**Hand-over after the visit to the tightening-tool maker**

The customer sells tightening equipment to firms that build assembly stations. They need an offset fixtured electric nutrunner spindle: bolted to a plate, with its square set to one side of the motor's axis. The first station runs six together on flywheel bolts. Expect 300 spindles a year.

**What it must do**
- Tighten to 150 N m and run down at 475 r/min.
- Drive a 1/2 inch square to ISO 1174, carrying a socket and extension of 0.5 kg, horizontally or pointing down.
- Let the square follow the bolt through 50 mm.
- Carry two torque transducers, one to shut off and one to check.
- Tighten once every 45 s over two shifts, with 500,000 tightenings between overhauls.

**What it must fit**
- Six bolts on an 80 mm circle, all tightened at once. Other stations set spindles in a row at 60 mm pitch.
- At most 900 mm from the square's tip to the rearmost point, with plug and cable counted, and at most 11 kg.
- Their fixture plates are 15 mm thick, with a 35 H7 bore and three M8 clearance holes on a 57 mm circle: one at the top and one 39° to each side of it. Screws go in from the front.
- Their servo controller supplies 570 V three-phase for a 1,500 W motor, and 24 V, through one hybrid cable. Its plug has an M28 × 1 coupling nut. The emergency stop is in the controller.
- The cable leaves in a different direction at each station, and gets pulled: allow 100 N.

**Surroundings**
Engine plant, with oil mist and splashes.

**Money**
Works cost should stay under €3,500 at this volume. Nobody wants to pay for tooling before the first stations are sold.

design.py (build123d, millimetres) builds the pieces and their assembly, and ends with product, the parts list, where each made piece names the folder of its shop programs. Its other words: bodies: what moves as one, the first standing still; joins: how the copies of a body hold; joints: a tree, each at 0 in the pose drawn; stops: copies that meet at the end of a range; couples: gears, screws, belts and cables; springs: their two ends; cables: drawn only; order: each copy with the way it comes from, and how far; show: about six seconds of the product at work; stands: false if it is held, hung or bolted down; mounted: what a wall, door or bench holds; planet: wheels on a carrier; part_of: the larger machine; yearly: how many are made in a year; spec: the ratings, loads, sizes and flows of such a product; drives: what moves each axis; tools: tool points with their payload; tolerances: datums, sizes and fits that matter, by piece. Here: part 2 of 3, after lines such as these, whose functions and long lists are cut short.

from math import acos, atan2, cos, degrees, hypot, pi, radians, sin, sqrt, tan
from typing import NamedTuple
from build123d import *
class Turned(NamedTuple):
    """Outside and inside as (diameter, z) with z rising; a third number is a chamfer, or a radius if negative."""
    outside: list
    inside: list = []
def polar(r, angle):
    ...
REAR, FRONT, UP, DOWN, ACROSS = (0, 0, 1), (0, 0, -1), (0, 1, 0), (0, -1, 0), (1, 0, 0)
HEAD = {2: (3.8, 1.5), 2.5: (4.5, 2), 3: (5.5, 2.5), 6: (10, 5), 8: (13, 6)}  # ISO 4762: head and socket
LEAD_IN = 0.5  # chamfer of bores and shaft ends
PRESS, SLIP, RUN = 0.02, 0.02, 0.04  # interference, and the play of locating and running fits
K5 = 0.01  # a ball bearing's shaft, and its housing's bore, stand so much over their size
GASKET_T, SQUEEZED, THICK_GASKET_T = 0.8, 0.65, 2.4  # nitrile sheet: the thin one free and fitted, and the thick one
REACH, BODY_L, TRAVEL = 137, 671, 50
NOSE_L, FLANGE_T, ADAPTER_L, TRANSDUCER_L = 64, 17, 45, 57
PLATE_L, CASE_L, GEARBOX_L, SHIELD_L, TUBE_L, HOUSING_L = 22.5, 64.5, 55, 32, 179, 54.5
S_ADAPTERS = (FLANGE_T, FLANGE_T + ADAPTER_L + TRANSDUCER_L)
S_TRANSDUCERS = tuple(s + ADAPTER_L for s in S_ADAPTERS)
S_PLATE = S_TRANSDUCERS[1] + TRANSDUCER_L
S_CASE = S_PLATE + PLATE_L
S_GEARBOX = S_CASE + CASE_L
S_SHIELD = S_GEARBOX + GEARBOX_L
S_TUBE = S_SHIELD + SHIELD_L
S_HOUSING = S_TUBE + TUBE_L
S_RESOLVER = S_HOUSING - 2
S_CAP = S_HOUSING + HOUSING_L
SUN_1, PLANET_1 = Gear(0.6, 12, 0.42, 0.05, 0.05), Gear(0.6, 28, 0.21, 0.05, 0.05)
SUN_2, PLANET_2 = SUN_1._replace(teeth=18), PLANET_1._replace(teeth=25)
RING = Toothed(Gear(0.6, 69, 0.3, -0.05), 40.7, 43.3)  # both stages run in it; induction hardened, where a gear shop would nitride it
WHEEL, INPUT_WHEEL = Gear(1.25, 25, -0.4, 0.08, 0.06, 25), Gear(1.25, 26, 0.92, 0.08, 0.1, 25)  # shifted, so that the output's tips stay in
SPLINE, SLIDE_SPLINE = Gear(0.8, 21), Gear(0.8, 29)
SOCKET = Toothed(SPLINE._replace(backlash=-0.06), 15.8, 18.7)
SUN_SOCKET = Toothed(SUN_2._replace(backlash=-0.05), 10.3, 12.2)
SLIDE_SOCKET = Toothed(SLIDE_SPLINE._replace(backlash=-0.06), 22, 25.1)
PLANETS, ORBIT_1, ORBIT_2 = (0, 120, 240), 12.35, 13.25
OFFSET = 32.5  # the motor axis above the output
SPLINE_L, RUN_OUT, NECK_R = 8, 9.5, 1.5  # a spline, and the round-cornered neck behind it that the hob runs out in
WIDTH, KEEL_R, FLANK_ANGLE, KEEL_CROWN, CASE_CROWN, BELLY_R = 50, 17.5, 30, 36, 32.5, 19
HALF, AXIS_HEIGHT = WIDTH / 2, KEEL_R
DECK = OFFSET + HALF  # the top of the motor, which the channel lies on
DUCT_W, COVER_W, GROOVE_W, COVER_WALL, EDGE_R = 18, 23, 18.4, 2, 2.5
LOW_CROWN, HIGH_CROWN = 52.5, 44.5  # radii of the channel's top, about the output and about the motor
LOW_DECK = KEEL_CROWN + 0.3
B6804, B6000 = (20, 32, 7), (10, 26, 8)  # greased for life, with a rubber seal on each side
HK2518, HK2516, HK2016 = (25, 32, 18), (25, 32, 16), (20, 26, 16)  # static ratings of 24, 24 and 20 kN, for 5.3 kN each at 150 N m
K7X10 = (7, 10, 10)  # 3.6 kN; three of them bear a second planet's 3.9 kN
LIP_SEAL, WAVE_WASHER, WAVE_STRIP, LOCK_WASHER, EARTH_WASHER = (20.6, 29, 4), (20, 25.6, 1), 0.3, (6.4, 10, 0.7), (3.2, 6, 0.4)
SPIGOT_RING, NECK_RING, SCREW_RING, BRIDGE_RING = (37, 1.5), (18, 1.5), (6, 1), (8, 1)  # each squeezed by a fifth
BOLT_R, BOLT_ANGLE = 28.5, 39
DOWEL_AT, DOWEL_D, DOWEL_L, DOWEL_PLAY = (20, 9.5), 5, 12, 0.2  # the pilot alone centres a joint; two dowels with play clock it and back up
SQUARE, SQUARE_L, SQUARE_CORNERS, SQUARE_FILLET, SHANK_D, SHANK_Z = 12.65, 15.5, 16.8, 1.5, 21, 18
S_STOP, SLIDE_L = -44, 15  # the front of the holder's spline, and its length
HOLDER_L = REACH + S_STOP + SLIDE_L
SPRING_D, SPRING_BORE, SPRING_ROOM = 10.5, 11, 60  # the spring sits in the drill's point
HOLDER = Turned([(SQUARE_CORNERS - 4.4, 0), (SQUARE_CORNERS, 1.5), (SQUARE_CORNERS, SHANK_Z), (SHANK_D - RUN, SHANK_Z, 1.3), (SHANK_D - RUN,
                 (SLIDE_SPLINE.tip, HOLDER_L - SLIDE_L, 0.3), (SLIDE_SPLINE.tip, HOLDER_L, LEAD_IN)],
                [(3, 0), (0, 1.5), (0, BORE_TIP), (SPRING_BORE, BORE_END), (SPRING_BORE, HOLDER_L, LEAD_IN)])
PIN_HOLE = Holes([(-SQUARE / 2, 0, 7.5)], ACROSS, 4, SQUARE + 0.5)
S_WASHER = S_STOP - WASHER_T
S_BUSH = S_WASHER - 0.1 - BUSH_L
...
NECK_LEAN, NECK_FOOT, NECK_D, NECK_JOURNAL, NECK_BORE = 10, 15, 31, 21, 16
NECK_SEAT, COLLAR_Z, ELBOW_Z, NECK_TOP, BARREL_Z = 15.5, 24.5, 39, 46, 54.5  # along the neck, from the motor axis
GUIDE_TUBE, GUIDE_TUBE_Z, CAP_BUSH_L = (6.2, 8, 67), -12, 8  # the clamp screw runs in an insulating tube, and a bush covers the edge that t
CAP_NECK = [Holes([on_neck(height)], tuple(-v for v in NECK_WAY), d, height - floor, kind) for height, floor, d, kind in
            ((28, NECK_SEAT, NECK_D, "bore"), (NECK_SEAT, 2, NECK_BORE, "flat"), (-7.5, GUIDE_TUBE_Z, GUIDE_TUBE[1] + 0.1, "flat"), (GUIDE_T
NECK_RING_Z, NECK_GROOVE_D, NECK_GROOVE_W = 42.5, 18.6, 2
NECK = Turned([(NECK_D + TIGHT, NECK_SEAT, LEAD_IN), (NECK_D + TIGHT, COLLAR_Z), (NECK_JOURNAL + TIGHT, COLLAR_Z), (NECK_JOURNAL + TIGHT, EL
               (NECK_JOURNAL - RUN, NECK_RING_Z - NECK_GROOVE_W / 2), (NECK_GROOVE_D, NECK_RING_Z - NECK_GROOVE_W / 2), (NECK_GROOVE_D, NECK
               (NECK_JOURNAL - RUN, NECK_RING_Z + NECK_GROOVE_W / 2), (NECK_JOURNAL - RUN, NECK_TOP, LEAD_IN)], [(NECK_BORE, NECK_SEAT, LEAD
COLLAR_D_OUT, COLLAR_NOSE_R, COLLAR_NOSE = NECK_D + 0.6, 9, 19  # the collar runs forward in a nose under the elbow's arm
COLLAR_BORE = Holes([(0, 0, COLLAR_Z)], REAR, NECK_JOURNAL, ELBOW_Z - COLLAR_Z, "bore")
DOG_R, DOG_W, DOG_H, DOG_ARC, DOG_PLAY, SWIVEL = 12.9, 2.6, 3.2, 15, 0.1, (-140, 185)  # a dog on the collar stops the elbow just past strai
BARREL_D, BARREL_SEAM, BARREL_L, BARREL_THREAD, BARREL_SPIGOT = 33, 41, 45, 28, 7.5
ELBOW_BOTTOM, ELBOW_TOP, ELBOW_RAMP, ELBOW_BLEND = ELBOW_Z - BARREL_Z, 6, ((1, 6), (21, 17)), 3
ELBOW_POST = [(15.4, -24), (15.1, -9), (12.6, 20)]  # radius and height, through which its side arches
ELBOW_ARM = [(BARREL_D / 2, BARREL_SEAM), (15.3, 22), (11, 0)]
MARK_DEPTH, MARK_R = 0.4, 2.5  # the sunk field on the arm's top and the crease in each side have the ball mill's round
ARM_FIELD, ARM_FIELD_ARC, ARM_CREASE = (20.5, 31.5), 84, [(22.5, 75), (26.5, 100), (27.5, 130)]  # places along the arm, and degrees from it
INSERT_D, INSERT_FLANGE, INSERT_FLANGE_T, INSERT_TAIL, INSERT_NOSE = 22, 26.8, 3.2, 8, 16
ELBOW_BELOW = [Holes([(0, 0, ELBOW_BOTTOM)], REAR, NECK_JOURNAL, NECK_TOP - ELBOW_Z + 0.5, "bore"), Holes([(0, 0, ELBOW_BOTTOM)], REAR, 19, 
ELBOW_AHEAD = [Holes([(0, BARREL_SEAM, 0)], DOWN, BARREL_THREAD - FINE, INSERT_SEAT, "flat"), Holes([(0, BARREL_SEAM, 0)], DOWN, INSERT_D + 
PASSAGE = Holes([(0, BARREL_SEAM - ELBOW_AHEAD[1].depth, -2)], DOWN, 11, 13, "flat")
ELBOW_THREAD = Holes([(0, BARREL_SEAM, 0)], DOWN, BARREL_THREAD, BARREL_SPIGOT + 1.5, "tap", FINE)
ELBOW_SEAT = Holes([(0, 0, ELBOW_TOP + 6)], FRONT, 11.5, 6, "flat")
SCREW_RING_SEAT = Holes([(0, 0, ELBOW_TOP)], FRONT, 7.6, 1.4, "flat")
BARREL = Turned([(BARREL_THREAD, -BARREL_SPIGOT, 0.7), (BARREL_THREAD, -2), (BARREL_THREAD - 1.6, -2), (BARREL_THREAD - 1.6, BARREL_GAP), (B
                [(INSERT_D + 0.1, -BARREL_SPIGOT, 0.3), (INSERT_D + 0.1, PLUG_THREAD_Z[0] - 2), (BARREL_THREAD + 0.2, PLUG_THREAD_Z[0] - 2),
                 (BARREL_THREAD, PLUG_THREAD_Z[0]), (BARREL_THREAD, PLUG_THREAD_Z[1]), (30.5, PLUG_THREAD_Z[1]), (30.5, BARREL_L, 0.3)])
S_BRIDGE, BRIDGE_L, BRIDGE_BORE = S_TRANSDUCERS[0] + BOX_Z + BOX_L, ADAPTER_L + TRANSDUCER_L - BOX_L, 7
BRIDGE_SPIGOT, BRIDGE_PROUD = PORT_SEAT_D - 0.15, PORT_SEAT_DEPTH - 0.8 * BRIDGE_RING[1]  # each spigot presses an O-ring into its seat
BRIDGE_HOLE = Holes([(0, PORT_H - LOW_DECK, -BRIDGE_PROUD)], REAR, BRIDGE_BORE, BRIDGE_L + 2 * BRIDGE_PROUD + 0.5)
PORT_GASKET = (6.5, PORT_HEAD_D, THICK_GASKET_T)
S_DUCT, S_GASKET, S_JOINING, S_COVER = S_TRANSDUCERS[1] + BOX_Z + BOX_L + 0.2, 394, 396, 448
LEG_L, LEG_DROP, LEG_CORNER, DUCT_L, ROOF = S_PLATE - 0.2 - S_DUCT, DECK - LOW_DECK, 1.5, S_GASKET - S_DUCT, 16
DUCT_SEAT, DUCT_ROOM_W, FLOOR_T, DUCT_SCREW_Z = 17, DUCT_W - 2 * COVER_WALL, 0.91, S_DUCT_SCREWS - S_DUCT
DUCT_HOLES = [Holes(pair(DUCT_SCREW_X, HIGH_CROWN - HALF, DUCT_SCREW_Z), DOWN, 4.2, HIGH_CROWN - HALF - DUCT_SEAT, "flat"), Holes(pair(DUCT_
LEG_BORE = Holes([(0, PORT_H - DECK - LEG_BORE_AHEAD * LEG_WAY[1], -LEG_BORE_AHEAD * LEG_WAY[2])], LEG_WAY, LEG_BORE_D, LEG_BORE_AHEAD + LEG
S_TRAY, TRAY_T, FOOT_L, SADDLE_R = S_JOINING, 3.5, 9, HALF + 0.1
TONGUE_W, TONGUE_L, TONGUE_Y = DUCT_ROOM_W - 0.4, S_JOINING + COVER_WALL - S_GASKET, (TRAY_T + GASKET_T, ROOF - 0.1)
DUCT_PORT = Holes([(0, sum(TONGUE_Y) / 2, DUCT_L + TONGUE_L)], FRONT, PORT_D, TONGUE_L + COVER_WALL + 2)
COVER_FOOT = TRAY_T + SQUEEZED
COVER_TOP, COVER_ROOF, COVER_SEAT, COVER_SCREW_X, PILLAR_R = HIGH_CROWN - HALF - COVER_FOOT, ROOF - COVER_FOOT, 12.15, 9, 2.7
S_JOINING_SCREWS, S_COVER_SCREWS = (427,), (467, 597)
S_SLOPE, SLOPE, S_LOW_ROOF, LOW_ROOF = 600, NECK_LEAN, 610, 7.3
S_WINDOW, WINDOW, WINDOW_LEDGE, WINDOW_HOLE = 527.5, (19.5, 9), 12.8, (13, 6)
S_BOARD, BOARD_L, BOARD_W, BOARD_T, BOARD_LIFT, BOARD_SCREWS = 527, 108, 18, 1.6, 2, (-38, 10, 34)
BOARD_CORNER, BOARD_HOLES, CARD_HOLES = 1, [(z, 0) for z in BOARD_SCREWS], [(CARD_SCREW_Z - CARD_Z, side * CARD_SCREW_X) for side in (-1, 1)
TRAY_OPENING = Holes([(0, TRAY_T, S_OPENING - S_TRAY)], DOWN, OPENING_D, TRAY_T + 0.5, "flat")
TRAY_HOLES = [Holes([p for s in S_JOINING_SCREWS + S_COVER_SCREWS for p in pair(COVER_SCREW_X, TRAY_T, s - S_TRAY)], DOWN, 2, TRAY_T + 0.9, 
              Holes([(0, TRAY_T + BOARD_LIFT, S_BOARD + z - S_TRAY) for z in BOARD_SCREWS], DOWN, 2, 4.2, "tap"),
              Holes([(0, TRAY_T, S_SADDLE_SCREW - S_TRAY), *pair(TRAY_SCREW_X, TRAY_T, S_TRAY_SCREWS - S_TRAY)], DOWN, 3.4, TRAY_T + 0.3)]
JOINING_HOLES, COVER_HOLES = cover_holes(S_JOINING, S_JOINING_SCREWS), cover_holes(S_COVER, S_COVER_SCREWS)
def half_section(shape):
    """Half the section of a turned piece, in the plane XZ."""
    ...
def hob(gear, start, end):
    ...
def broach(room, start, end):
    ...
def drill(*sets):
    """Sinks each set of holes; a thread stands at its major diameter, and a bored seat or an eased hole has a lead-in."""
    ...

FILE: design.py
def keel(crown=KEEL_CROWN, centre=0):
    """The section of the front modules and the offset gear: its flanks close at 60 degrees, so that six outputs stand on a small circle."""
    x, y = polar(KEEL_R, -FLANK_ANGLE)
    knee, shoulder = y + (HALF - x) / tan(radians(FLANK_ANGLE)), centre + sqrt(crown ** 2 - HALF ** 2)
    with BuildSketch() as section:
        with BuildLine():
            for side in (-1, 1):
                Polyline((side * x, y), (side * HALF, knee), (side * HALF, shoulder))
            ThreePointArc((-x, y), (0, -KEEL_R), (x, y))
            ThreePointArc((-HALF, shoulder), (0, centre + crown), (HALF, shoulder))
        make_face()
        if centre:
            with Locations((0, DECK)):
                Rectangle(GROOVE_W, HALF, align=(Align.CENTER, Align.MIN), mode=Mode.SUBTRACT)
    return section.sketch


def lobed(belly):
    """The section of the gearbox and the motor's flange: round below, with two lobes for screws beside the channel's groove."""
    with BuildSketch() as section:
        Circle(CASE_CROWN)
        Rectangle(WIDTH, CASE_CROWN, align=(Align.CENTER, Align.MIN), mode=Mode.INTERSECT)
        if belly < HALF:
            RectangleRounded(WIDTH, WIDTH, belly)
        else:
            Circle(HALF)
        with Locations((0, HALF)):
            Rectangle(GROOVE_W, HALF, align=(Align.CENTER, Align.MIN), mode=Mode.SUBTRACT)
    return section.sketch


def crowned(width, top, radius, bottom=0, edge=EDGE_R):
    """The section of a duct, cover or lid."""
    with BuildSketch() as section:
        with Locations((0, top - radius)):
            Circle(radius)
        with Locations((0, bottom)):
            Rectangle(width, top - bottom + 1, align=(Align.CENTER, Align.MIN), mode=Mode.INTERSECT)
        if edge:
            fillet(section.vertices().sort_by(Axis.Y)[-2:], edge)
    return section.sketch


def plan(y, width, start, end, corner=0, posts=()):
    """A rectangle seen from above at the height y, between two z, less round posts at (x, z, radius)."""
    with BuildSketch(Plane((0, y, 0), x_dir=(-1, 0, 0), z_dir=UP)) as outline:
        with Locations((0, (start + end) / 2)):
            Rectangle(width, end - start)
        for x, z, radius in posts:
            with Locations((x, z), (-x, z)):
                Circle(radius, mode=Mode.SUBTRACT)
        if corner:
            fillet(outline.vertices(), corner)
    return outline.sketch


def turned(shape):
    with BuildPart() as piece:
        revolve(half_section(shape), Axis.Z)
    return piece.part


def ring(bore, outside, length):
    with BuildPart() as piece:
        with BuildSketch():
            Circle(outside / 2)
            Circle(bore / 2, mode=Mode.SUBTRACT)
        extrude(amount=length)
    return piece.part


# ================================================================ Nose and slide

def make_socket_holder():
    with BuildPart() as holder:
        revolve(half_section(HOLDER), Axis.Z)
        for angle in range(0, 360, 90):
            with BuildSketch(Plane.XZ.rotated((0, 0, angle))):
                with Locations((SQUARE / 2, SQUARE_L)):
                    RectangleRounded(SQUARE, 2 * SQUARE_L, SQUARE_FILLET, align=(Align.MIN, Align.MAX))
            extrude(amount=SQUARE, both=True, mode=Mode.SUBTRACT)
        drill(PIN_HOLE)
        hob(SLIDE_SPLINE, HOLDER_L - SLIDE_L, HOLDER_L)
    return holder.part


def make_nose():
    with BuildPart() as nose:
        revolve(half_section(NOSE), Axis.Z)
        extrude(keel(), NOSE_L, both=True, mode=Mode.INTERSECT)
        drill(NOSE_BOLTS, NOSE_DOWEL, KEEPER_HOLE, KEEPER_SEAT)
    return nose.part


def make_nose_bush():
    return turned(NOSE_BUSH)


def make_sleeve_bush():
    return turned(SLEEVE_BUSH)


def make_stop_washer():
    return ring(*STOP_WASHER)


def make_thrust_ring():
    return turned(THRUST_RING)


def make_spring_guide():
    return turned(SPRING_GUIDE)


def make_spring():
    return ring(SPRING_D - 2 * SPRING_WIRE, SPRING_D, SPRING_L)


def splined_sleeve(blank, room):
    with BuildPart() as sleeve:
        revolve(half_section(blank), Axis.Z)
        broach(room, 0, blank.outside[-1][1])
    return sleeve.part


def make_drive_sleeve():
    return splined_sleeve(SLEEVE, SLIDE_SOCKET)


def make_driver():
    with BuildPart() as driver:
        revolve(half_section(DRIVER), Axis.Z)
        hob(SLIDE_SPLINE, 0, SPLINE_L + NECK_R)
        broach(SOCKET, DRIVER_L - DRIVER_SOCKET_L, DRIVER_L)
    return driver.part


# ================================================================ Transducer modules

def make_adapter():
    with BuildPart() as adapter:
        extrude(keel(), ADAPTER_L, dir=REAR)
        drill(*ADAPTER_BORES, ADAPTER_RECESS, *ADAPTER_FRONT, *ADAPTER_REAR, BREATHER)
    return adapter.part


def box_room(y, play=0):
    return plan(y, BOX_ROOM_W - 2 * play, BOX_Z + BOX_END + play, BOX_Z + BOX_L - BOX_END - play, 1.7)


def box_section():
    with BuildSketch() as section:
        with Locations((0, BOX_TOP)):
            Rectangle(BOX_W, BOX_TOP - BOLT_R, align=(Align.CENTER, Align.MAX))
        Circle(LOW_DECK, mode=Mode.SUBTRACT)
    return section.sketch


def boxed_keel():
    """The keel with the box on its crown."""
    with BuildSketch() as section:
        add(keel())
        with Locations((0, BOX_TOP)):
            Rectangle(BOX_W, BOX_TOP - BOLT_R, align=(Align.CENTER, Align.MAX))
        fillet(section.vertices().group_by(Axis.Y)[-2], BOX_BLEND)
    return section.sketch


def side_pocket(side):
    with BuildSketch(Plane.YZ.offset(side * POCKET_X)) as outline:
        with Locations((POCKET_FLOOR, TRANSDUCER_L / 2)):
            RectangleRounded(BOX_TOP, TRANSDUCER_L - 2 * LUG_T, POCKET_R, align=(Align.MIN, Align.CENTER))
    return outline.sketch


def make_transducer_housing():
    with BuildPart() as housing:
        extrude(keel(), TRANSDUCER_L, dir=REAR)
        # The box stands on the crown and reaches forward over the adapter.
        extrude(boxed_keel(), BOX_Z + BOX_L, dir=REAR)
        extrude(box_section(), -BOX_Z, dir=FRONT)
        # A pocket in each side takes the heads of two screws.
        for side in (-1, 1):
            extrude(side_pocket(side), HALF, dir=(side, 0, 0), mode=Mode.SUBTRACT)
        extrude(box_room(BOX_FLOOR), BOX_TOP - BOX_FLOOR, mode=Mode.SUBTRACT)
        with BuildSketch(Plane.XZ.offset(-BOX_FLOOR)):
            with Locations((0, CARD_SCREW_Z)):
                Rectangle(BOX_ROOM_W, BOSS_D)
        extrude(amount=-BOSS_H)
        drill(TRANSDUCER_BORE, *TRANSDUCER_FRONT, *TRANSDUCER_REAR, LID_SCREWS, CARD_SCREWS, COIL_HOLE)
        drill(COIL_SLOT)
    return housing.part


def lid_section():
    return crowned(BOX_W, LOW_CROWN - LID_FOOT, LOW_CROWN, edge=2)


def lid_notches():
    """The seats of the four screw heads, open to the corners."""
    with BuildSketch(Plane((0, LID_SEAT, BOX_L / 2), x_dir=REAR, z_dir=UP)) as notches:
        with GridLocations(BOX_L - 2 * (LID_SCREW_IN + LID_NOTCH_R) + BOX_W, 2 * (LID_SCREW_X - LID_NOTCH_R) + BOX_W, 2, 2):
            RectangleRounded(BOX_W, BOX_W, LID_NOTCH_R)
    return notches.sketch


def make_transducer_lid():
    with BuildPart() as lid:
        extrude(lid_section(), BOX_L, dir=REAR)
        extrude(Pos(0, 0, -BOX_Z) * box_room(0, 0.15), LID_SPIGOT, dir=DOWN)
        extrude(lid_notches(), BOX_W, dir=UP, mode=Mode.SUBTRACT)
        drill(LID_HOLES)
    return lid.part


def flat_piece(outline, thickness):
    with BuildPart() as piece:
        extrude(outline, thickness, dir=REAR)
    return piece.part


def laid_flat(sketch):
    """An outline seen from above, as it lies on the laser's table."""
    return FLAT.inverse() * sketch


def lid_gasket_outline():
    with BuildSketch() as outline:
        add(laid_flat(plan(0, BOX_W, BOX_Z, BOX_Z + BOX_L)))
        add(laid_flat(box_room(0)), mode=Mode.SUBTRACT)
        with Locations([(z, x) for x, _, z in LID_SCREWS.points]):
            Circle(LID_HOLES.d / 2, mode=Mode.SUBTRACT)
    return outline.sketch


def make_lid_gasket():
    return flat_piece(lid_gasket_outline(), GASKET_T)


def make_port_gasket():
    return ring(*PORT_GASKET)


def make_gauged_shaft():
    with BuildPart() as shaft:
        revolve(half_section(GAUGED), Axis.Z)
        hob(SPLINE, 0, SPLINE_L + NECK_R)
        hob(SPLINE, GAUGED_L - SPLINE_L - NECK_R, GAUGED_L)
    return shaft.part


def make_pilot_ring():
    return turned(PILOT_RING)


def make_long_coupling():
    return splined_sleeve(LONG_COUPLING, SOCKET)


def board(length, width, thickness, screws):
    with BuildPart() as laminate:
        with BuildSketch():
            RectangleRounded(length, width, BOARD_CORNER)
            with Locations(screws):
                Circle(1.1, mode=Mode.SUBTRACT)
        extrude(amount=thickness)
    return laminate.part


def make_transducer_board():
    return board(CARD_L, CARD_W, CARD_T, CARD_HOLES)


# ================================================================ Offset gear

def make_offset_plate():
    with BuildPart() as plate:
        extrude(keel(CASE_CROWN, OFFSET), PLATE_L, dir=REAR)
        drill(*PLATE_FRONT, *PLATE_REAR, PLATE_TOP)
    return plate.part


def make_offset_case():
    with BuildPart() as case:
        extrude(keel(CASE_CROWN, OFFSET), CASE_L, dir=REAR)
        for room in GEAR_ROOMS:
            drill(room)
        drill(*CASE_FRONT, CASE_REAR, *NIPPLE_HOLES)
    return case.part


def splined_wheel(blank, gear, socket):
    with BuildPart() as wheel:
        revolve(half_section(blank), Axis.Z)
        hob(gear, STUB_L, TEETH_END)
        broach(SOCKET, *socket)
    return wheel.part


def make_offset_gear():
    return splined_wheel(WHEEL_BLANK, WHEEL, WHEEL_SOCKET)


def make_input_gear():
    return splined_wheel(INPUT_BLANK, INPUT_WHEEL, INPUT_SOCKET)


def wear_outline():
    """It fills the gears' room, and so cannot turn."""
    with BuildSketch() as outline:
        for room in GEAR_ROOMS:
            with Locations(room.points):
                Circle(room.d / 2 - 0.2)
        with Locations((0, 0), (0, OFFSET)):
            Circle(WEAR_BORE / 2, mode=Mode.SUBTRACT)
    return outline.sketch


def make_wear_plate():
    return flat_piece(wear_outline(), WEAR_T)


# ================================================================ Planetary gearbox

def make_gearbox_housing():
    with BuildPart() as housing:
        extrude(lobed(BELLY_R), GEARBOX_L, dir=REAR)
        revolve(half_section(Turned([(2 * CASE_CROWN, z) for _, z in BELLY_CONE], BELLY_CONE)), -Axis.Z, 180, mode=Mode.SUBTRACT)
        revolve(half_section(Turned([(RING_SPIGOT_D - K5, GEARBOX_L), (RING_SPIGOT_D - K5, RING_L)])), Axis.Z)
        drill(*GEARBOX_FRONT, *GEARBOX_REAR)
        broach(RING, 0, RING_L)
    return housing.part


def cage_window(angle):
    with BuildSketch(Plane.YZ.rotated((0, 0, angle)).offset(WINDOW_FLOOR)) as outline:
        with Locations((0, WINDOW_Z + WINDOW_L / 2)):
            RectangleRounded(WINDOW_W, WINDOW_L, WINDOW_R)
    return outline.sketch


def make_output_carrier():
    with BuildPart() as cage:
        revolve(half_section(CAGE), Axis.Z)
        for angle in PLANETS:
            extrude(cage_window(angle), CAGE_D / 2, mode=Mode.SUBTRACT)
        drill(CAGE_PINS)
        hob(SPLINE, STUB_Z[0], STUB_Z[1] + NECK_R)
    return cage.part


def make_second_sun():
    with BuildPart() as sun:
        revolve(half_section(SUN), Axis.Z)
        hob(SUN_2, SUN_Z, SUN_2_END)
    return sun.part


def make_first_carrier():
    with BuildPart() as carrier:
        revolve(half_section(DISC), Axis.Z)
        broach(SUN_SOCKET, 0, DISC_T)
        drill(DISC_PINS)
    return carrier.part


def planet(blank, gear):
    with BuildPart() as wheel:
        revolve(half_section(blank), Axis.Z)
        hob(gear, 0, blank.outside[-1][1])
    return wheel.part


def make_first_planet():
    return planet(PLANET_1_BLANK, PLANET_1)


def make_second_planet():
    return planet(PLANET_2_BLANK, PLANET_2)


def make_planet_washer():
    return ring(*PLANET_WASHER)


def make_end_washer():
    return ring(*END_WASHER)

# ================================================================ Motor

def make_front_shield():
    with BuildPart() as shield:
        revolve(half_section(FRONT_SHIELD), Axis.Z)
        with BuildSketch():
            Circle(CASE_CROWN + 1)
            add(lobed(HALF), mode=Mode.SUBTRACT)
        extrude(amount=MOTOR_FLANGE_T, mode=Mode.SUBTRACT)
        with BuildSketch(Plane.XY.offset(MOTOR_FLANGE_T)):
            with Locations([mouth[:2] for mouth in SHIELD_BOLTS.points]):
                Circle(SCALLOP_R)
        extrude(amount=SHIELD_L, mode=Mode.SUBTRACT)
        drill(SHIELD_BOLTS, *SHIELD_SCREWS, SHIELD_DOWEL)
    return shield.part


def make_motor_tube():
    with BuildPart() as tube:
        revolve(half_section(TUBE), Axis.Z)
        drill(*TUBE_FRONT, *TUBE_TOP)
    return tube.part


def index_notch(start, end):
    """For a pin in the tube's top."""
    return plan(INDEX_FLOOR, INDEX_PIN[0] + 0.05, start, end)


def make_rear_shield():
    with BuildPart() as shield:
        revolve(half_section(REAR_SHIELD), Axis.Z)
        drill(LEAD_HOLES, EARTH_HOLE, *SHIELD_FLANK)
        extrude(index_notch(-SPIGOT_L, 0), RIM_T, mode=Mode.SUBTRACT)
    return shield.part


def nut_slots():
    """For a tube spanner."""
    with BuildSketch(Plane.XY.offset(NUT_L - NUT_SLOT_DEPTH)) as slots:
        with PolarLocations((REAR_THREAD + HOUSING_BORE) / 4, 4):
            Rectangle(3 * NUT_SLOT_W, NUT_SLOT_W)
    return slots.sketch


def make_ring_nut():
    with BuildPart() as nut:
        revolve(half_section(RING_NUT), Axis.Z)
        extrude(nut_slots(), NUT_SLOT_DEPTH, mode=Mode.SUBTRACT)
    return nut.part


def make_rotor_shaft():
    with BuildPart() as shaft:
        revolve(half_section(ROTOR_SHAFT), Axis.Z)
        hob(SUN_1, 0, PINION_L + PINION_NECK_R)
    return shaft.part


# ================================================================ Rear housing and connector

def housing_section():
    """Round, with tangents up to a deck as wide as the tray."""
    x, y = polar(HALF, degrees(atan2(HALF, COVER_W / 2) - acos(HALF / hypot(COVER_W / 2, HALF))))
    with BuildSketch() as section:
        with BuildLine():
            Polyline((-x, y), (-COVER_W / 2, HALF), (COVER_W / 2, HALF), (x, y))
            ThreePointArc((x, y), (0, -HALF), (-x, y))
        make_face()
    return section.sketch


def make_rear_housing():
    with BuildPart() as housing:
        extrude(housing_section(), HOUSING_L, dir=REAR)
        drill(HOUSING_ROOM, *HOUSING_TOP, HOUSING_OPENING, RETAINER_HOLE, CLAMP_HOLE)
        chamfer(housing.faces().sort_by(Axis.Z)[-1].inner_wires().edges(), 0.3)
    return housing.part


def make_end_cap():
    with BuildPart() as cap:
        revolve(half_section(CAP), Axis.Z)
        drill(*CAP_NECK, ROLL_PIN_HOLE, CAP_EARTH_HOLE)
    return cap.part


def make_neck():
    return turned(NECK)


def dog_track(z, sweep=(0, 0), play=0):
    """The outline of the collar's dog, or of the slot that it needs while the elbow turns through a range."""
    half = (DOG_ARC + sweep[1] - sweep[0]) / 2 - degrees(play / DOG_R)
    with BuildSketch(Plane.XY.offset(z)) as track:
        SlotArc(Edge.make_circle(DOG_R, start_angle=180 - half, end_angle=180 + half), DOG_W + 2 * play, rotation=90 - sum(sweep) / 2)
    return track.sketch


def collar_outline():
    """Round, with tangents forward to a smaller round."""
    nose = COLLAR_NOSE - COLLAR_NOSE_R
    x, y = polar(1, 90 - degrees(acos((COLLAR_D_OUT / 2 - COLLAR_NOSE_R) / nose)))
    wide, narrow = ([(side * r * x, centre + r * y) for side in (-1, 1)] for r, centre in ((COLLAR_D_OUT / 2, 0), (COLLAR_NOSE_R, nose)))
    with BuildSketch(Plane.XY.offset(COLLAR_Z)) as outline:
        with BuildLine():
            ThreePointArc(wide[0], (0, -COLLAR_D_OUT / 2), wide[1])
            ThreePointArc(narrow[0], (0, COLLAR_NOSE), narrow[1])
            for ends in zip(wide, narrow):
                Line(*ends)
        make_face()
    return outline.sketch


def make_collar():
    with BuildPart() as collar:
        extrude(collar_outline(), ELBOW_Z - COLLAR_Z, dir=REAR)
        drill(COLLAR_BORE)
        extrude(dog_track(ELBOW_Z), DOG_H, dir=REAR)
    return collar.part


def arched(points, plane):
    """Half a barrel: an arc through three (radius, place), closed on the axis."""
    with BuildSketch(plane) as section:
        with BuildLine():
            ThreePointArc(*points)
            Polyline(points[-1], (0, points[-1][1]), (0, points[0][1]), points[0])
        make_face()
    return section.sketch


def swivel_slot():
    return dog_track(ELBOW_BOTTOM, SWIVEL, DOG_PLAY)


def on_arm(y, angle, lift):
    """A point so far above the arm's skin, at a place along it and an angle from its top."""
    side = Edge.make_three_point_arc(*ELBOW_ARM)
    z, x = polar(side.arc_center.X + sqrt(side.radius ** 2 - (y - side.arc_center.Y) ** 2) + lift, angle)
    return x, y, z


def arm_field():
    """The room of the sunk field on the arm's top."""
    with BuildPart() as room:
        with BuildSketch(Plane.YZ):
            floor, top = ([on_arm(y, 0, lift)[1:] for y in ARM_FIELD] for lift in (-MARK_DEPTH, 3 * MARK_R))
            Polygon(*floor, *reversed(top), align=None)
        revolve(axis=Axis.Y, revolution_arc=ARM_FIELD_ARC)
        fillet(room.edges(), MARK_R)
    return room.part.rotate(Axis.Y, -ARM_FIELD_ARC / 2)


def arm_crease(side):
    """The room of a crease, which runs out at both ends."""
    path = Edge.make_three_point_arc(*[on_arm(y, side * angle, MARK_R + lift) for (y, angle), lift in zip(ARM_CREASE, (0.15, -MARK_DEPTH, 0.15))])
    with BuildPart() as room:
        with BuildSketch(Plane(path @ 0, z_dir=path % 0)):
            Circle(MARK_R)
        sweep(path=path)
    return room.part


def elbow_skin():
    with BuildPart() as skin:
        revolve(arched(ELBOW_POST, Plane.YZ.rotated((0, 0, 180))), Axis.Z)
        revolve(arched(ELBOW_ARM, Plane.ZY.rotated((0, 180, 0))), Axis.Y)
        fillet(skin.edges().filter_by(GeomType.BSPLINE), ELBOW_BLEND)
        with BuildSketch(Plane.YZ):
            (low, _), (high, top) = ELBOW_RAMP
            Polygon((-BARREL_D, ELBOW_TOP), *ELBOW_RAMP, (high, 2 * top), (-BARREL_D, 2 * top), align=None)
            with Locations((-BARREL_D, ELBOW_BOTTOM)):
                Rectangle(BARREL_D + high, BARREL_D, align=(Align.MIN, Align.MAX))
        extrude(amount=BARREL_D, both=True, mode=Mode.SUBTRACT)
        fillet(skin.edges().filter_by_position(Axis.Z, ELBOW_TOP - 0.1, ELBOW_TOP + 0.1).sort_by(Axis.Y)[0], ELBOW_BLEND)
        add([arm_field(), arm_crease(-1), arm_crease(1)], mode=Mode.SUBTRACT)
    return skin.part


def make_elbow():
    with BuildPart() as elbow:
        add(elbow_skin())
        drill(*ELBOW_BELOW, *ELBOW_AHEAD, PASSAGE, ELBOW_SEAT, SCREW_RING_SEAT, ELBOW_THREAD._replace(kind="flat"))
        extrude(swivel_slot(), DOG_H + 0.3, dir=REAR, mode=Mode.SUBTRACT)
    return elbow.part


def make_barrel():
    return turned(BARREL)


# ================================================================ Cable channel

def bridge_section():
    return crowned(DUCT_W, LOW_CROWN - LOW_DECK, LOW_CROWN, edge=2)


def make_bridge_duct():
    with BuildPart() as duct:
        extrude(Pos(0, 0, 0.1) * bridge_section(), BRIDGE_L - 0.2, dir=REAR)
        with BuildSketch(Plane.XY.offset(-BRIDGE_PROUD)):
            with Locations(BRIDGE_HOLE.points[0][:2]):
                Circle(BRIDGE_SPIGOT / 2)
        extrude(amount=BRIDGE_L + 2 * BRIDGE_PROUD)
        drill(BRIDGE_HOLE)
    return duct.part


def duct_section(bottom=0):
    return crowned(DUCT_W, HIGH_CROWN - HALF, HIGH_CROWN, bottom)


def duct_outline():
    """Seen from above, with round front corners."""
    return plan(-LEG_DROP, DUCT_W, 0, DUCT_L / 2, LEG_CORNER) + plan(-LEG_DROP, DUCT_W, LEG_L, DUCT_L)


def duct_room():
    """It narrows between the two screws."""
    return plan(0, DUCT_ROOM_W, DUCT_SCREW_Z + PILLAR_R, DUCT_L - COVER_WALL, 4.2) + plan(0, 8.4, LEG_L + 1.5, DUCT_SCREW_Z + 15, 4.1)


def make_long_duct():
    with BuildPart() as duct:
        extrude(duct_section(FLOOR_T), DUCT_L, dir=REAR)
        extrude(duct_section(-LEG_DROP), LEG_L, dir=REAR)
        extrude(duct_outline(), LEG_DROP + HIGH_CROWN, mode=Mode.INTERSECT)
        extrude(plan(TONGUE_Y[0], TONGUE_W, DUCT_L, DUCT_L + TONGUE_L), TONGUE_Y[1] - TONGUE_Y[0])
        extrude(duct_room(), ROOF, mode=Mode.SUBTRACT)
        drill(*DUCT_HOLES, DUCT_PORT, LEG_BORE)
    return duct.part


def floor_outline():
    with BuildSketch() as outline:
        add(laid_flat(plan(0, DUCT_W - 0.2, LEG_L + 0.1, DUCT_L - 0.1)))
        with Locations([(z, x) for x, _, z in DUCT_HOLES[1].points]):
            Circle(DUCT_HOLES[1].d / 2, mode=Mode.SUBTRACT)
    return outline.sketch


def make_duct_floor():
    return flat_piece(floor_outline(), FLOOR_T)


def gasket_outline():
    """A frame round the duct's tongue."""
    with BuildSketch() as outline:
        add(duct_section(0.2))
        with Locations((0, sum(TONGUE_Y) / 2)):
            Rectangle(TONGUE_W, TONGUE_Y[1] - TONGUE_Y[0], mode=Mode.SUBTRACT)
    return outline.sketch


def make_duct_gasket():
    return flat_piece(gasket_outline(), THICK_GASKET_T)


def tray_outline():
    return plan(0, COVER_W, 0, S_CAP - 0.2 - S_TRAY)


def make_tray():
    with BuildPart() as tray:
        extrude(tray_outline(), TRAY_T)
        # A saddle steadies the front on the motor tube.
        with BuildSketch():
            Rectangle(COVER_W, 2.2, align=(Align.CENTER, Align.MAX))
            with Locations((0, -HALF)):
                Circle(SADDLE_R, mode=Mode.SUBTRACT)
        extrude(amount=FOOT_L)
        with BuildSketch(Plane.XZ.offset(-TRAY_T)):
            with Locations([(x, z) for x, _, z in TRAY_HOLES[1].points]):
                Circle(BOSS_D / 2)
        extrude(amount=-BOARD_LIFT)
        drill(*TRAY_HOLES, TRAY_OPENING)
    return tray.part


def cover_section(bottom=0):
    return crowned(COVER_W, COVER_TOP, HIGH_CROWN, bottom)


def cover_room(start, first, last, stations):
    return plan(0, COVER_W - 2 * COVER_WALL, first - start, last - start, 2.5, [(COVER_SCREW_X + 0.5, s - start, PILLAR_R + 0.5) for s in stations])


def joining_room():
    return cover_room(S_JOINING, S_JOINING + COVER_WALL, S_COVER + 12, S_JOINING_SCREWS) + plan(0, DUCT_ROOM_W, -12, 2 * COVER_WALL)


def make_joining_cover():
    with BuildPart() as cover:
        extrude(cover_section(), S_COVER - SQUEEZED - S_JOINING, dir=REAR)
        extrude(joining_room(), COVER_ROOF, mode=Mode.SUBTRACT)
        drill(*JOINING_HOLES)
    return cover.part


def tray_gasket_outline():
    with BuildSketch() as outline:
        add(laid_flat(tray_outline()))
        add(laid_flat(cover_room(S_TRAY, S_JOINING + COVER_WALL, S_CAP - 3, S_JOINING_SCREWS + S_COVER_SCREWS)), mode=Mode.SUBTRACT)
        with Locations([(z, x) for x, _, z in TRAY_HOLES[0].points]):
            Circle(COVER_HOLES[1].d / 2, mode=Mode.SUBTRACT)
    return outline.sketch


def make_tray_gasket():
    return flat_piece(tray_gasket_outline(), GASKET_T)


def cover_gasket_outline():
    with BuildSketch() as outline:
        add(cover_section())
        Rectangle(COVER_W - 2 * COVER_WALL, 2 * COVER_ROOF, mode=Mode.SUBTRACT)
    return outline.sketch


def make_cover_gasket():
    return flat_piece(cover_gasket_outline(), GASKET_T)


def window_outline(y, play=0):
    return plan(y, WINDOW[0] - 2 * play, play - WINDOW[1] / 2, WINDOW[1] / 2 - play, 1.7 - play)


def window_rooms():
    """The window's seat, and the hole under it."""
    z = S_WINDOW - S_COVER
    return Pos(0, 0, z) * window_outline(WINDOW_LEDGE), plan(0, WINDOW_HOLE[0], z - WINDOW_HOLE[1] / 2, z + WINDOW_HOLE[1] / 2, 1.7)


def rear_rooms():
    """The hollow over the board, and a lower one under the slope."""
    return cover_room(S_COVER, S_COVER - 12, S_LOW_ROOF, S_COVER_SCREWS), cover_room(S_COVER, S_LOW_ROOF - 5, S_CAP - 3, ())


def make_rear_cover():
    level, falling = S_SLOPE - S_COVER, S_CAP - 0.2 - S_SLOPE
    with BuildPart() as cover:
        extrude(cover_section(-COVER_TOP), level, dir=REAR)
        extrude(Pos(0, 0, level) * cover_section(-COVER_TOP), falling / cos(radians(SLOPE)), dir=(0, -sin(radians(SLOPE)), cos(radians(SLOPE))))
        split(bisect_by=Plane.ZX)
        for room, roof in zip(rear_rooms(), (COVER_ROOF, LOW_ROOF)):
            extrude(room, roof, mode=Mode.SUBTRACT)
        for room in window_rooms():
            extrude(room, COVER_TOP, mode=Mode.SUBTRACT)
        drill(*COVER_HOLES)
    return cover.part


def window_section():
    return crowned(WINDOW[0] + 1, COVER_TOP - WINDOW_LEDGE, HIGH_CROWN, edge=0)


def make_lamp_window():
    with BuildPart() as window:
        extrude(window_outline(0, 0.1), COVER_TOP)
        extrude(window_section(), WINDOW[1], both=True, mode=Mode.INTERSECT)
    return window.part


def make_main_board():
    return board(BOARD_L, BOARD_W, BOARD_T, BOARD_HOLES)


# ================================================================ Bought parts

def hex_socket(z, across, depth):
    with BuildSketch(Plane.XY.offset(z)) as socket:
        RegularPolygon(across / 2, 6, major_radius=False)
    extrude(socket.sketch, -depth, mode=Mode.SUBTRACT)


def cap_screw(d, length):
    head, key = HEAD[d]
    with BuildPart() as screw:
        revolve(half_section(Turned([(d, -length, min(0.12 * d, 0.6)), (d, 0), (head, 0), (head, d, 0.09 * d)])), Axis.Z)
        hex_socket(d, key, 0.55 * d)
    return screw.part


def set_screw(d, length):
    with BuildPart() as screw:
        revolve(half_section(Turned([(d, -length, 0.12 * d), (d, 0, 0.3)])), Axis.Z)
        hex_socket(0, d / 2, d / 2)
    return screw.part


def blanking_plug():
    with BuildPart() as plug:
        revolve(half_section(Turned([(PORT_D, -3.5, LEAD_IN), (PORT_D, 0), (PORT_HEAD_D, 0), (PORT_HEAD_D, FRONT_SEAT_DEPTH + 0.5, 0.4)])), Axis.Z)
        hex_socket(FRONT_SEAT_DEPTH + 0.5, 4, 3)
    return plug.part


def threaded_bush():
    """z = 0 is the face of its collar that it tightens on; a key turns it by its hexagonal bore."""
    with BuildPart() as sleeve:
        revolve(half_section(Turned([(PORT_D, FRONT_SEAT_DEPTH - BOX_END, 0.3), (PORT_D, 0), (PORT_HEAD_D, 0), (PORT_HEAD_D, BUSH_COLLAR_T)])), Axis.Z)
        hex_socket(BUSH_COLLAR_T, 5.5, BOX_END)
    return sleeve.part


def dowel(d, length):
    return turned(Turned([(d, 0, 0.1 * d), (d, length, 0.1 * d)]))


def ball_bearing(bore, outside, width):
    race, near, far = bore + 0.32 * (outside - bore), width / 3, 2 * width / 3
    inner = Turned([(race, 0), (race, near - RUN), (race - 1.5, near - RUN), (race - 1.5, far + RUN), (race, far + RUN), (race, width)], [(bore, 0), (bore, width)])
    outer = Turned([(outside, 0, 0.3), (outside, width, 0.3)], [(race + 0.5, 0), (race + 0.5, near), (race - 1.5 + RUN, near), (race - 1.5 + RUN, far), (race + 0.5, far), (race + 0.5, width)])
    return turned(inner), turned(outer)


def needles(bore, outside, width):
    return turned(bush(bore + RUN, outside, width, 0.3))


def grease_nipple():
    """z = 0 is its shoulder."""
    with BuildPart() as nipple:
        with BuildSketch():
            RegularPolygon(3.5, 6, major_radius=False)
        extrude(amount=NIPPLE_HEAD)
        revolve(half_section(Turned([(6, -NIPPLE_L, 0.6), (6, 0)])), Axis.Z)
        with Locations((0, 0, NIPPLE_HEAD)):
            Cone(1, 3, 1.5, align=(Align.CENTER, Align.CENTER, Align.MAX), mode=Mode.SUBTRACT)
    return nipple.part


def o_ring(bore, cord):
    with BuildPart() as seal:
        Torus((bore + cord) / 2, cord / 2)
    return seal.part


def cable_bush(d, length):
    """z = 0 is the face that its flange lies on."""
    return turned(Turned([(d, -length, 0.3), (d, 0), (d + 2, 0), (d + 2, 0.8)], [(d - 1.4, -length), (d - 1.4, 0.8, LEAD_IN)]))


def wave_washer():
    bore, outside, room = WAVE_WASHER
    with BuildPart() as washer:
        for wave in range(3):
            for k in range(9):
                with BuildSketch(Plane.XZ.rotated((0, 0, 120 * wave + 15 * k))):
                    with Locations(((bore + outside) / 4, room / 2 + (room + 0.4 - WAVE_STRIP) / 2 * sin(k * pi / 4))):
                        Rectangle((outside - bore) / 2, WAVE_STRIP)
            loft()
    return washer.part


def strain_gauge():
    with BuildPart() as foil:
        with BuildSketch():
            Circle(WAIST_D / 2 + GAUGE[2])
            Circle(WAIST_D / 2 + 0.02, mode=Mode.SUBTRACT)
            Rectangle(GAUGE[0], WAIST_D, align=(Align.CENTER, Align.MIN), mode=Mode.INTERSECT)
        extrude(amount=GAUGE[1] / 2, both=True)
    return foil.part


def rotor_coil():
    with BuildPart() as coil:
        add(ring(*ROTOR_COIL))
        with BuildSketch(Plane.XZ):
            with Locations((0, ROTOR_COIL[2] / 2)):
                RectangleRounded(*COIL_WINDOW, 1)
        extrude(amount=ROTOR_COIL[1], both=True, mode=Mode.SUBTRACT)
    return coil.part


def stator_coil():
    with BuildPart() as coil:
        add(ring(*STATOR_COIL))
        with Locations((COIL_X, COIL_Y, COIL_Z - COIL_FRONT)):
            Cylinder(COIL_KEY_D / 2, COIL_KEY_L)
    return coil.part


def motor_stator():
    shape = Turned([(WINDING_D, -WINDING_L, -2), (WINDING_D, 0), (STATOR_D - 0.05, 0), (STATOR_D - 0.05, STACK_L), (WINDING_D, STACK_L), (WINDING_D, STACK_L + WINDING_L, -2)],
                   [(STATOR_BORE + 2, -WINDING_L), (STATOR_BORE + 2, 0), (STATOR_BORE, 0), (STATOR_BORE, STACK_L), (STATOR_BORE + 2, STACK_L), (STATOR_BORE + 2, STACK_L + WINDING_L)])
    with BuildPart() as stator:
        revolve(half_section(shape), Axis.Z)
        extrude(index_notch(0, STACK_L), INDEX_PIN[1], mode=Mode.SUBTRACT)
    return stator.part


def earth_lug():
    with BuildPart() as lug:
        with BuildSketch():
            Circle(3)
            Rectangle(7, 2.8, align=(Align.MIN, Align.CENTER))
            Circle(1.6, mode=Mode.SUBTRACT)
        extrude(amount=LUG_GAUGE)
    return lug.part


def contact_insert():
    """z = 0 is the face of its flange that the barrel bears on."""
    face = INSERT_NOSE - 7
    with BuildPart() as insert:
        revolve(half_section(Turned([(INSERT_D, -INSERT_FLANGE_T - INSERT_TAIL, LEAD_IN), (INSERT_D, -INSERT_FLANGE_T), (INSERT_FLANGE, -INSERT_FLANGE_T), (INSERT_FLANGE, 0), (INSERT_D, 0), (INSERT_D, INSERT_NOSE + 4, 0.3)],
                                    [(0, -INSERT_FLANGE_T - INSERT_TAIL), (0, face), (INSERT_D - 3, face), (INSERT_D - 3, INSERT_NOSE + 4)])), Axis.Z)
        with BuildSketch(Plane.XY.offset(face)):
            with PolarLocations(3, 4, 45):
                Circle(1)
            with PolarLocations(7, 12, 15):
                Circle(0.5)
            with Locations((0, 1.5 - INSERT_D / 2)):
                Rectangle(2, 2)
        extrude(amount=8)
    return insert.part


# ================================================================ Places

def at(s, x=0, h=0, turn=0):
    """A piece's origin at a station, x to the far side and h above the output axis, turned about its own z."""
    return Location(Plane((-x, s, AXIS_HEIGHT + h), x_dir=(-1, 0, 0), z_dir=(0, 1, 0))) * Rot(0, 0, turn)


def spot(s, x=0, h=0):
    return [-x, s, AXIS_HEIGHT + h]


def meshed(gear, turn, mate, bearing):
    """How far the mate is turned, which lies at a bearing from the gear, to be in mesh with it."""
    return bearing + 180 - (180 - gear.teeth * (bearing - turn)) / mate.teeth


def stage(carrier, wheel, sun):
    """Bearing and turn of each planet in the ring, and the turn of their sun."""
    planets = [(carrier + a, (carrier + a) * (1 - RING.gear.teeth / wheel.teeth)) for a in PLANETS]
    return planets, meshed(wheel, planets[0][1], sun, carrier + 180)


FLIP, UPRIGHT, FLAT = Rot(180, 0, 0), Rot(-90, 0, 0), Location(Plane((0, 0, 0), x_dir=REAR, z_dir=UP))
CAGE_TURN = meshed(WHEEL, 0, INPUT_WHEEL, 90) % (360 / INPUT_WHEEL.teeth)
PLANETS_2, DISC_TURN = stage(CAGE_TURN, PLANET_2, SUN_2)
PLANETS_1, ROTOR_TURN = stage(DISC_TURN, PLANET_1, SUN_1)
NECK_PLACE = at(S_CAP + NECK_FOOT, 0, OFFSET) * Rot(NECK_LEAN - 90, 0, 0)
BARREL_PLACE = NECK_PLACE * Pos(0, BARREL_SEAM, BARREL_Z) * UPRIGHT


def orbiting(z, orbit, bearing, turn=0):
    x, y = polar(orbit, bearing)
    return at(S_GEARBOX + z, x, OFFSET + y, turn)


def seated(s, h, holes, below=0):
    """A screw's place in each of the holes of a piece whose origin is at (s, h), so far below their mouths."""
    return [at(s, 0, h) * Location(Plane(Vector(mouth) + Vector(holes.way) * below, z_dir=-Vector(holes.way))) for mouth in holes.points]


if __name__ == "__main__":
    shaft_inner, shaft_outer = ball_bearing(*B6804)
    rotor_inner, rotor_outer = ball_bearing(*B6000)

    adapter, transducer, lid, gauged, card = make_adapter(), make_transducer_housing(), make_transducer_lid(), make_gauged_shaft(), make_transducer_board()
    pilot_ring, thrust_ring, wear_plate, end_washer, planet_washer = make_pilot_ring(), make_thrust_ring(), make_wear_plate(), make_end_washer(), make_planet_washer()
    first_planet, second_planet, gauge, cage, lid_gasket = make_first_planet(), make_second_planet(), strain_gauge(), needles(*K7X10), make_lid_gasket()
    port_bush = ring(PORT_BUSH_BORE, PORT_D, BOX_END - PORT_SEAT_DEPTH)
    shaft_bearings = [at(s + z) for s in S_TRANSDUCERS for z in (-BEARING_PROUD, SPAN_Z + SPAN)]
    rear_wall = S_CASE + CAVITY_L
    earths = [at(S_RESOLVER, 0, OFFSET) * Pos(EARTH_HOLE.points[0]) * Rot(0, 0, EARTH_ANGLE - 110), at(S_CAP, 0, OFFSET) * Pos(CAP_EARTH_HOLE.points[0]) * Rot(0, 0, CAP_EARTH_ANGLE + 90) * FLIP]
    cover_deck = DECK + COVER_FOOT
    assembly = Compound(children=[
        at(0) * make_nose(),  # Nose-1
        at(-REACH) * make_socket_holder(),  # Socket holder-1
        at(-NOSE_L) * ring(*LIP_SEAL),  # Lip seal-1
        at(S_BUSH) * make_nose_bush(),  # Nose bush-1
        at(S_SLEEVE_BUSH) * make_sleeve_bush(),  # Sleeve bush-1
        at(S_WASHER) * make_stop_washer(),  # Stop washer-1
        at(S_STOP + 0.1) * make_drive_sleeve(),  # Drive sleeve-1
        at(S_SPRING) * make_spring(),  # Spring-1
        at(S_DRIVER + SPRING_SEAT + GUIDE_GRIP - GUIDE_L) * make_spring_guide(),  # Spring guide-1
        at(S_DRIVER) * make_driver(),  # Driver-1
        *[place * cap_screw(8, MOUNTING_L) for place in seated(S_ADAPTERS[0], 0, ADAPTER_FRONT[0], -FLANGE_T)],  # Mounting screw
        seated(0, 0, KEEPER_SEAT, KEEPER_SEAT.depth)[0] * cap_screw(2.5, 20),  # Keeper screw-1
        *[at(s) * adapter for s in S_ADAPTERS],  # Adapter
        *[at(s + ADAPTER_SEAT - THRUST_RING_T) * thrust_ring for s in S_ADAPTERS],  # Thrust ring
        *[at(s) * transducer for s in S_TRANSDUCERS],  # Transducer housing
        *[at(s + GAUGED_Z) * gauged for s in S_TRANSDUCERS],  # Gauged shaft
        *[place * shaft_inner for place in shaft_bearings],  # Shaft bearing inner
        *[place * shaft_outer for place in shaft_bearings],  # Shaft bearing outer
        *[at(s + SPAN_Z + SPAN / 2, turn=turn) * gauge for s in S_TRANSDUCERS for turn in (0, 180)],  # Strain gauge
        *[at(s + COIL_FRONT) * rotor_coil() for s in S_TRANSDUCERS],  # Rotor coil
        *[at(s + COIL_FRONT) * stator_coil() for s in S_TRANSDUCERS],  # Stator coil
        *[at(s + PILOT_RING_Z) * pilot_ring for s in S_TRANSDUCERS],  # Pilot ring
        at(S_TRANSDUCERS[0] + PILOT_RING_Z + 0.3) * make_long_coupling(),  # Long coupling-1
        *[place * cap_screw(8, 20) for s in S_TRANSDUCERS for holes in (TRANSDUCER_FRONT[0], TRANSDUCER_REAR[0]) for place in (p * FLIP for p in seated(s, 0, holes, LUG_T))],  # Module screw
        *[at(s - DOWEL_L / 2, x, y) * dowel(DOWEL_D, DOWEL_L) for s in sorted((*S_ADAPTERS, *S_TRANSDUCERS, S_PLATE)) for x, y, _ in NOSE_DOWEL.points],  # Module dowel
        *[at(s + CARD_Z, 0, BOX_FLOOR + BOSS_H) * FLAT * card for s in S_TRANSDUCERS],  # Transducer board
        *[at(s, 0, BOX_TOP) * FLAT * lid_gasket for s in S_TRANSDUCERS],  # Lid gasket
        *[at(s + BOX_Z, 0, LID_FOOT) * lid for s in S_TRANSDUCERS],  # Transducer lid
        *[place * cap_screw(2, 6) for s in S_TRANSDUCERS for place in seated(s, 0, LID_SCREWS, -LID_SEAT - SQUEEZED)],  # Lid screw
        *[place * cap_screw(2, 4) for s in S_TRANSDUCERS for place in seated(s, 0, CARD_SCREWS, -CARD_T)],  # Card screw
        seated(S_TRANSDUCERS[0], 0, TRANSDUCER_FRONT[2], FRONT_SEAT_DEPTH)[0] * blanking_plug(),  # Blanking plug-1
        *[at(s + BOX_Z + BOX_L - BOX_END, 0, PORT_H) * port_bush for s in S_TRANSDUCERS],  # Port bush
        at(S_GASKET - COVER_WALL, 0, DECK + DUCT_PORT.points[0][1]) * ring(PORT_BUSH_BORE, PORT_D, COVER_WALL + TONGUE_L),  # Duct bush-1
        seated(S_TRANSDUCERS[1], 0, TRANSDUCER_FRONT[2], FRONT_SEAT_DEPTH)[0] * threaded_bush(),  # Threaded bush-1
        at(S_BRIDGE, 0, LOW_DECK) * make_bridge_duct(),  # Bridge duct-1
        *[at(S_BRIDGE + BRIDGE_L / 2 + way * (BRIDGE_L + BRIDGE_PROUD + PORT_SEAT_DEPTH) / 2, 0, PORT_H) * o_ring(*BRIDGE_RING) for way in (-1, 1)],  # Bridge O-ring
        at(S_TRANSDUCERS[1] + BOX_Z + BOX_L - PORT_SEAT_DEPTH, 0, PORT_H) * make_port_gasket(),  # Port gasket-1
        at(S_PLATE) * make_offset_plate(),  # Offset plate-1
        at(S_CASE) * make_offset_case(),  # Offset case-1
        at(S_WHEEL + WHEEL_L) * FLIP * make_offset_gear(),  # Offset gear-1
        at(S_TEETH - STUB_L, 0, OFFSET, CAGE_TURN) * make_input_gear(),  # Input gear-1
        at(S_CASE - CUP_SUNK - HK2518[2]) * needles(*HK2518),  # Sealed needle bearing-1
        at(rear_wall + CUP_SUNK, 0, OFFSET) * needles(*HK2516),  # Large needle bearing-1
        *[place * needles(*HK2016) for place in (at(S_CASE - CUP_SUNK - HK2016[2], 0, OFFSET), at(rear_wall + CUP_SUNK))],  # Small needle bearing
        *[at(s) * wear_plate for s in (S_CASE, rear_wall - WEAR_T)],  # Wear plate
        seated(S_CASE, 0, NIPPLE_HOLES[0], NIPPLE_HOLES[0].depth)[0] * grease_nipple(),  # Grease nipple-1
        *[at(S_CASE - DOWEL_L / 2, x, y) * dowel(DOWEL_D, DOWEL_L) for x, y, _ in CASE_FRONT[4].points],  # Case dowel
        *[place * cap_screw(6, 90) for place in seated(S_PLATE, 0, PLATE_FRONT[3], TIE_SEAT)],  # Tie screw
        at(S_GEARBOX, 0, OFFSET) * make_gearbox_housing(),  # Gearbox housing-1
        *[at(S_GEARBOX - DOWEL_L / 2, x, OFFSET + y) * dowel(DOWEL_D, DOWEL_L) for x, y, _ in GEARBOX_FRONT[1].points],  # Gearbox dowel
        at(S_GEARBOX, 0, OFFSET, CAGE_TURN) * make_output_carrier(),  # Output carrier-1
        *[orbiting(PLANET_2_Z, ORBIT_2, *p) * second_planet for p in PLANETS_2],  # Second planet
        *[orbiting(z, ORBIT_2, bearing) * planet_washer for bearing, _ in PLANETS_2 for z in (WINDOW_Z, WINDOW_Z + WINDOW_L - PLANET_WASHER[2])],  # Planet washer
        *[orbiting((CHEEK_Z + CAGE_END - PIN_2_L) / 2, ORBIT_2, bearing) * dowel(PIN_D, PIN_2_L) for bearing, _ in PLANETS_2],  # Second planet pin
        at(S_GEARBOX, 0, OFFSET, DISC_TURN) * make_second_sun(),  # Second sun-1
        at(S_GEARBOX + DISC_Z, 0, OFFSET, DISC_TURN) * make_first_carrier(),  # First carrier-1
        *[orbiting(PLANET_1_Z, ORBIT_1, *p) * first_planet for p in PLANETS_1],  # First planet
        *[orbiting(DISC_Z + 0.1, ORBIT_1, bearing) * dowel(PIN_D, PIN_1_L) for bearing, _ in PLANETS_1],  # First planet pin
        *[orbiting(PLANET_1_Z, ORBIT_1, bearing) * cage for bearing, _ in PLANETS_1],  # Needle cage
        *[orbiting(PLANET_2_Z + z, ORBIT_2, bearing) * cage for bearing, _ in PLANETS_2 for z in range(0, PLANET_2_W, K7X10[2])],  # Needle cage
        *[at(S_GEARBOX + z, 0, OFFSET) * end_washer for z in (0, CAGE_END + 0.05, GEARBOX_L + WASHER_SEAT_Z - END_WASHER[2])],  # End washer
        at(S_SHIELD, 0, OFFSET) * make_front_shield(),  # Front shield-1
        *[place * cap_screw(6, 16) for place in seated(S_SHIELD, OFFSET, SHIELD_BOLTS)],  # Motor screw
        at(S_TUBE, 0, OFFSET) * make_motor_tube(),  # Motor tube-1
        *[place * cap_screw(3, 25) for place in seated(S_SHIELD, OFFSET, SHIELD_SCREWS[0], TUBE_SCREW_SEAT)],  # Tube screw
        seated(S_SHIELD, OFFSET, SHIELD_DOWEL, SHIELD_DOWEL.depth)[0] * dowel(*TUBE_DOWEL),  # Tube dowel-1
        *[place * dowel(*INDEX_PIN) for place in seated(S_TUBE, OFFSET, TUBE_TOP[1], INDEX_PIN[1] + 0.1)],  # Index pin
        at(S_STACK, 0, OFFSET) * motor_stator(),  # Motor stator-1
        at(S_STACK, 0, OFFSET) * ring(ROTOR_D, MAGNET_D, STACK_L),  # Motor rotor-1
        at(S_PINION, 0, OFFSET, ROTOR_TURN) * make_rotor_shaft(),  # Rotor shaft-1
        *[at(s, 0, OFFSET) * rotor_inner for s in S_ROTOR_BEARINGS],  # Rotor bearing inner
        *[at(s, 0, OFFSET) * rotor_outer for s in S_ROTOR_BEARINGS],  # Rotor bearing outer
        at(S_ROTOR_BEARINGS[1] + B6000[2], 0, OFFSET) * wave_washer(),  # Wave washer-1
        at(S_RESOLVER, 0, OFFSET) * make_rear_shield(),  # Rear shield-1
        at(S_TUBE + NUT_Z, 0, OFFSET) * make_ring_nut(),  # Ring nut-1
        *[at(S_RIM_SEAT, x, OFFSET + y) * ring(*LEAD_SLEEVE) for x, y, _ in LEAD_HOLES.points],  # Lead sleeve
        at(S_RESOLVER, 0, OFFSET) * ring(RESOLVER_GAP + 0.6, RESOLVER_D - 0.04, RESOLVER_L),  # Resolver stator-1
        at(S_RESOLVER, 0, OFFSET) * ring(RESOLVER_BORE, RESOLVER_GAP, RESOLVER_L),  # Resolver rotor-1
        *[earth * earth_lug() for earth in earths],  # Earth lug
        *[earth * Pos(0, 0, LUG_GAUGE) * ring(*EARTH_WASHER) for earth in earths],  # Earth washer
        *[earth * Pos(0, 0, LUG_GAUGE + EARTH_WASHER[2]) * cap_screw(3, 6) for earth in earths],  # Earth screw
        *[at(s, 0, OFFSET) * o_ring(*SPIGOT_RING) for s in (S_RESOLVER + SHIELD_RING_Z, S_CAP + CAP_RING_Z)],  # Spigot O-ring
        at(S_HOUSING, 0, OFFSET) * make_rear_housing(),  # Rear housing-1
        *[place * cap_screw(2.5, 10) for place in seated(S_HOUSING, OFFSET, HOUSING_TOP[1])],  # Housing screw
        at(S_CAP, 0, OFFSET) * make_end_cap(),  # End cap-1
        seated(S_HOUSING, OFFSET, CLAMP_HOLE, HALF - CLAMP_GROOVE_D / 2 - 6)[0] * set_screw(4, 6),  # Roll clamp screw-1
        seated(S_HOUSING, OFFSET, RETAINER_HOLE, ROLL_PIN[1] + 0.02)[0] * dowel(*ROLL_PIN),  # Retainer pin-1
        at(S_CAP + RETAINER_Z, 0, OFFSET, ROLL_PIN_ANGLE - 90) * Pos(0, ROLL_PIN_TOP - ROLL_PIN[1]) * UPRIGHT * dowel(*ROLL_PIN),  # Roll stop pin-1
        NECK_PLACE * Pos(0, 0, GUIDE_TUBE_Z) * ring(*GUIDE_TUBE),  # Guide tube-1
        NECK_PLACE * Pos(0, 0, NECK_SEAT - CAP_BUSH_L) * turned(bush(NECK_BORE - 1.4, NECK_BORE, CAP_BUSH_L, 0.3)),  # Cap bush-1
        NECK_PLACE * make_neck(),  # Neck-1
        NECK_PLACE * make_collar(),  # Collar-1
        NECK_PLACE * Pos(0, 0, NECK_RING_Z) * o_ring(*NECK_RING),  # Neck O-ring-1
        NECK_PLACE * Pos(0, 0, BARREL_Z) * make_elbow(),  # Elbow-1
        NECK_PLACE * Pos(0, 0, BARREL_Z) * Pos(PASSAGE.points[0]) * UPRIGHT * cable_bush(PASSAGE.d, 9.5),  # Elbow bush-1
        NECK_PLACE * Pos(0, 0, BARREL_Z + ELBOW_TOP - SCREW_RING_SEAT.depth / 2) * o_ring(*SCREW_RING),  # Screw O-ring-1
        NECK_PLACE * Pos(0, 0, BARREL_Z + ELBOW_TOP) * ring(*LOCK_WASHER),  # Lock washer-1
        NECK_PLACE * Pos(0, 0, BARREL_Z + ELBOW_TOP + LOCK_WASHER[2]) * cap_screw(6, 80),  # Swivel clamp screw-1
        BARREL_PLACE * make_barrel(),  # Barrel-1
        BARREL_PLACE * Pos(0, 0, -BARREL_SPIGOT) * contact_insert(),  # Contact insert-1
        at(S_DUCT, 0, DECK) * make_long_duct(),  # Long duct-1
        at(S_DUCT, 0, DECK) * FLAT * make_duct_floor(),  # Duct floor-1
        at(S_GASKET, 0, DECK) * make_duct_gasket(),  # Duct gasket-1
        *[place * cap_screw(2, 20) for place in seated(S_DUCT, DECK, DUCT_HOLES[1])],  # Duct screw
        at(S_TRAY, 0, DECK) * make_tray(),  # Tray-1
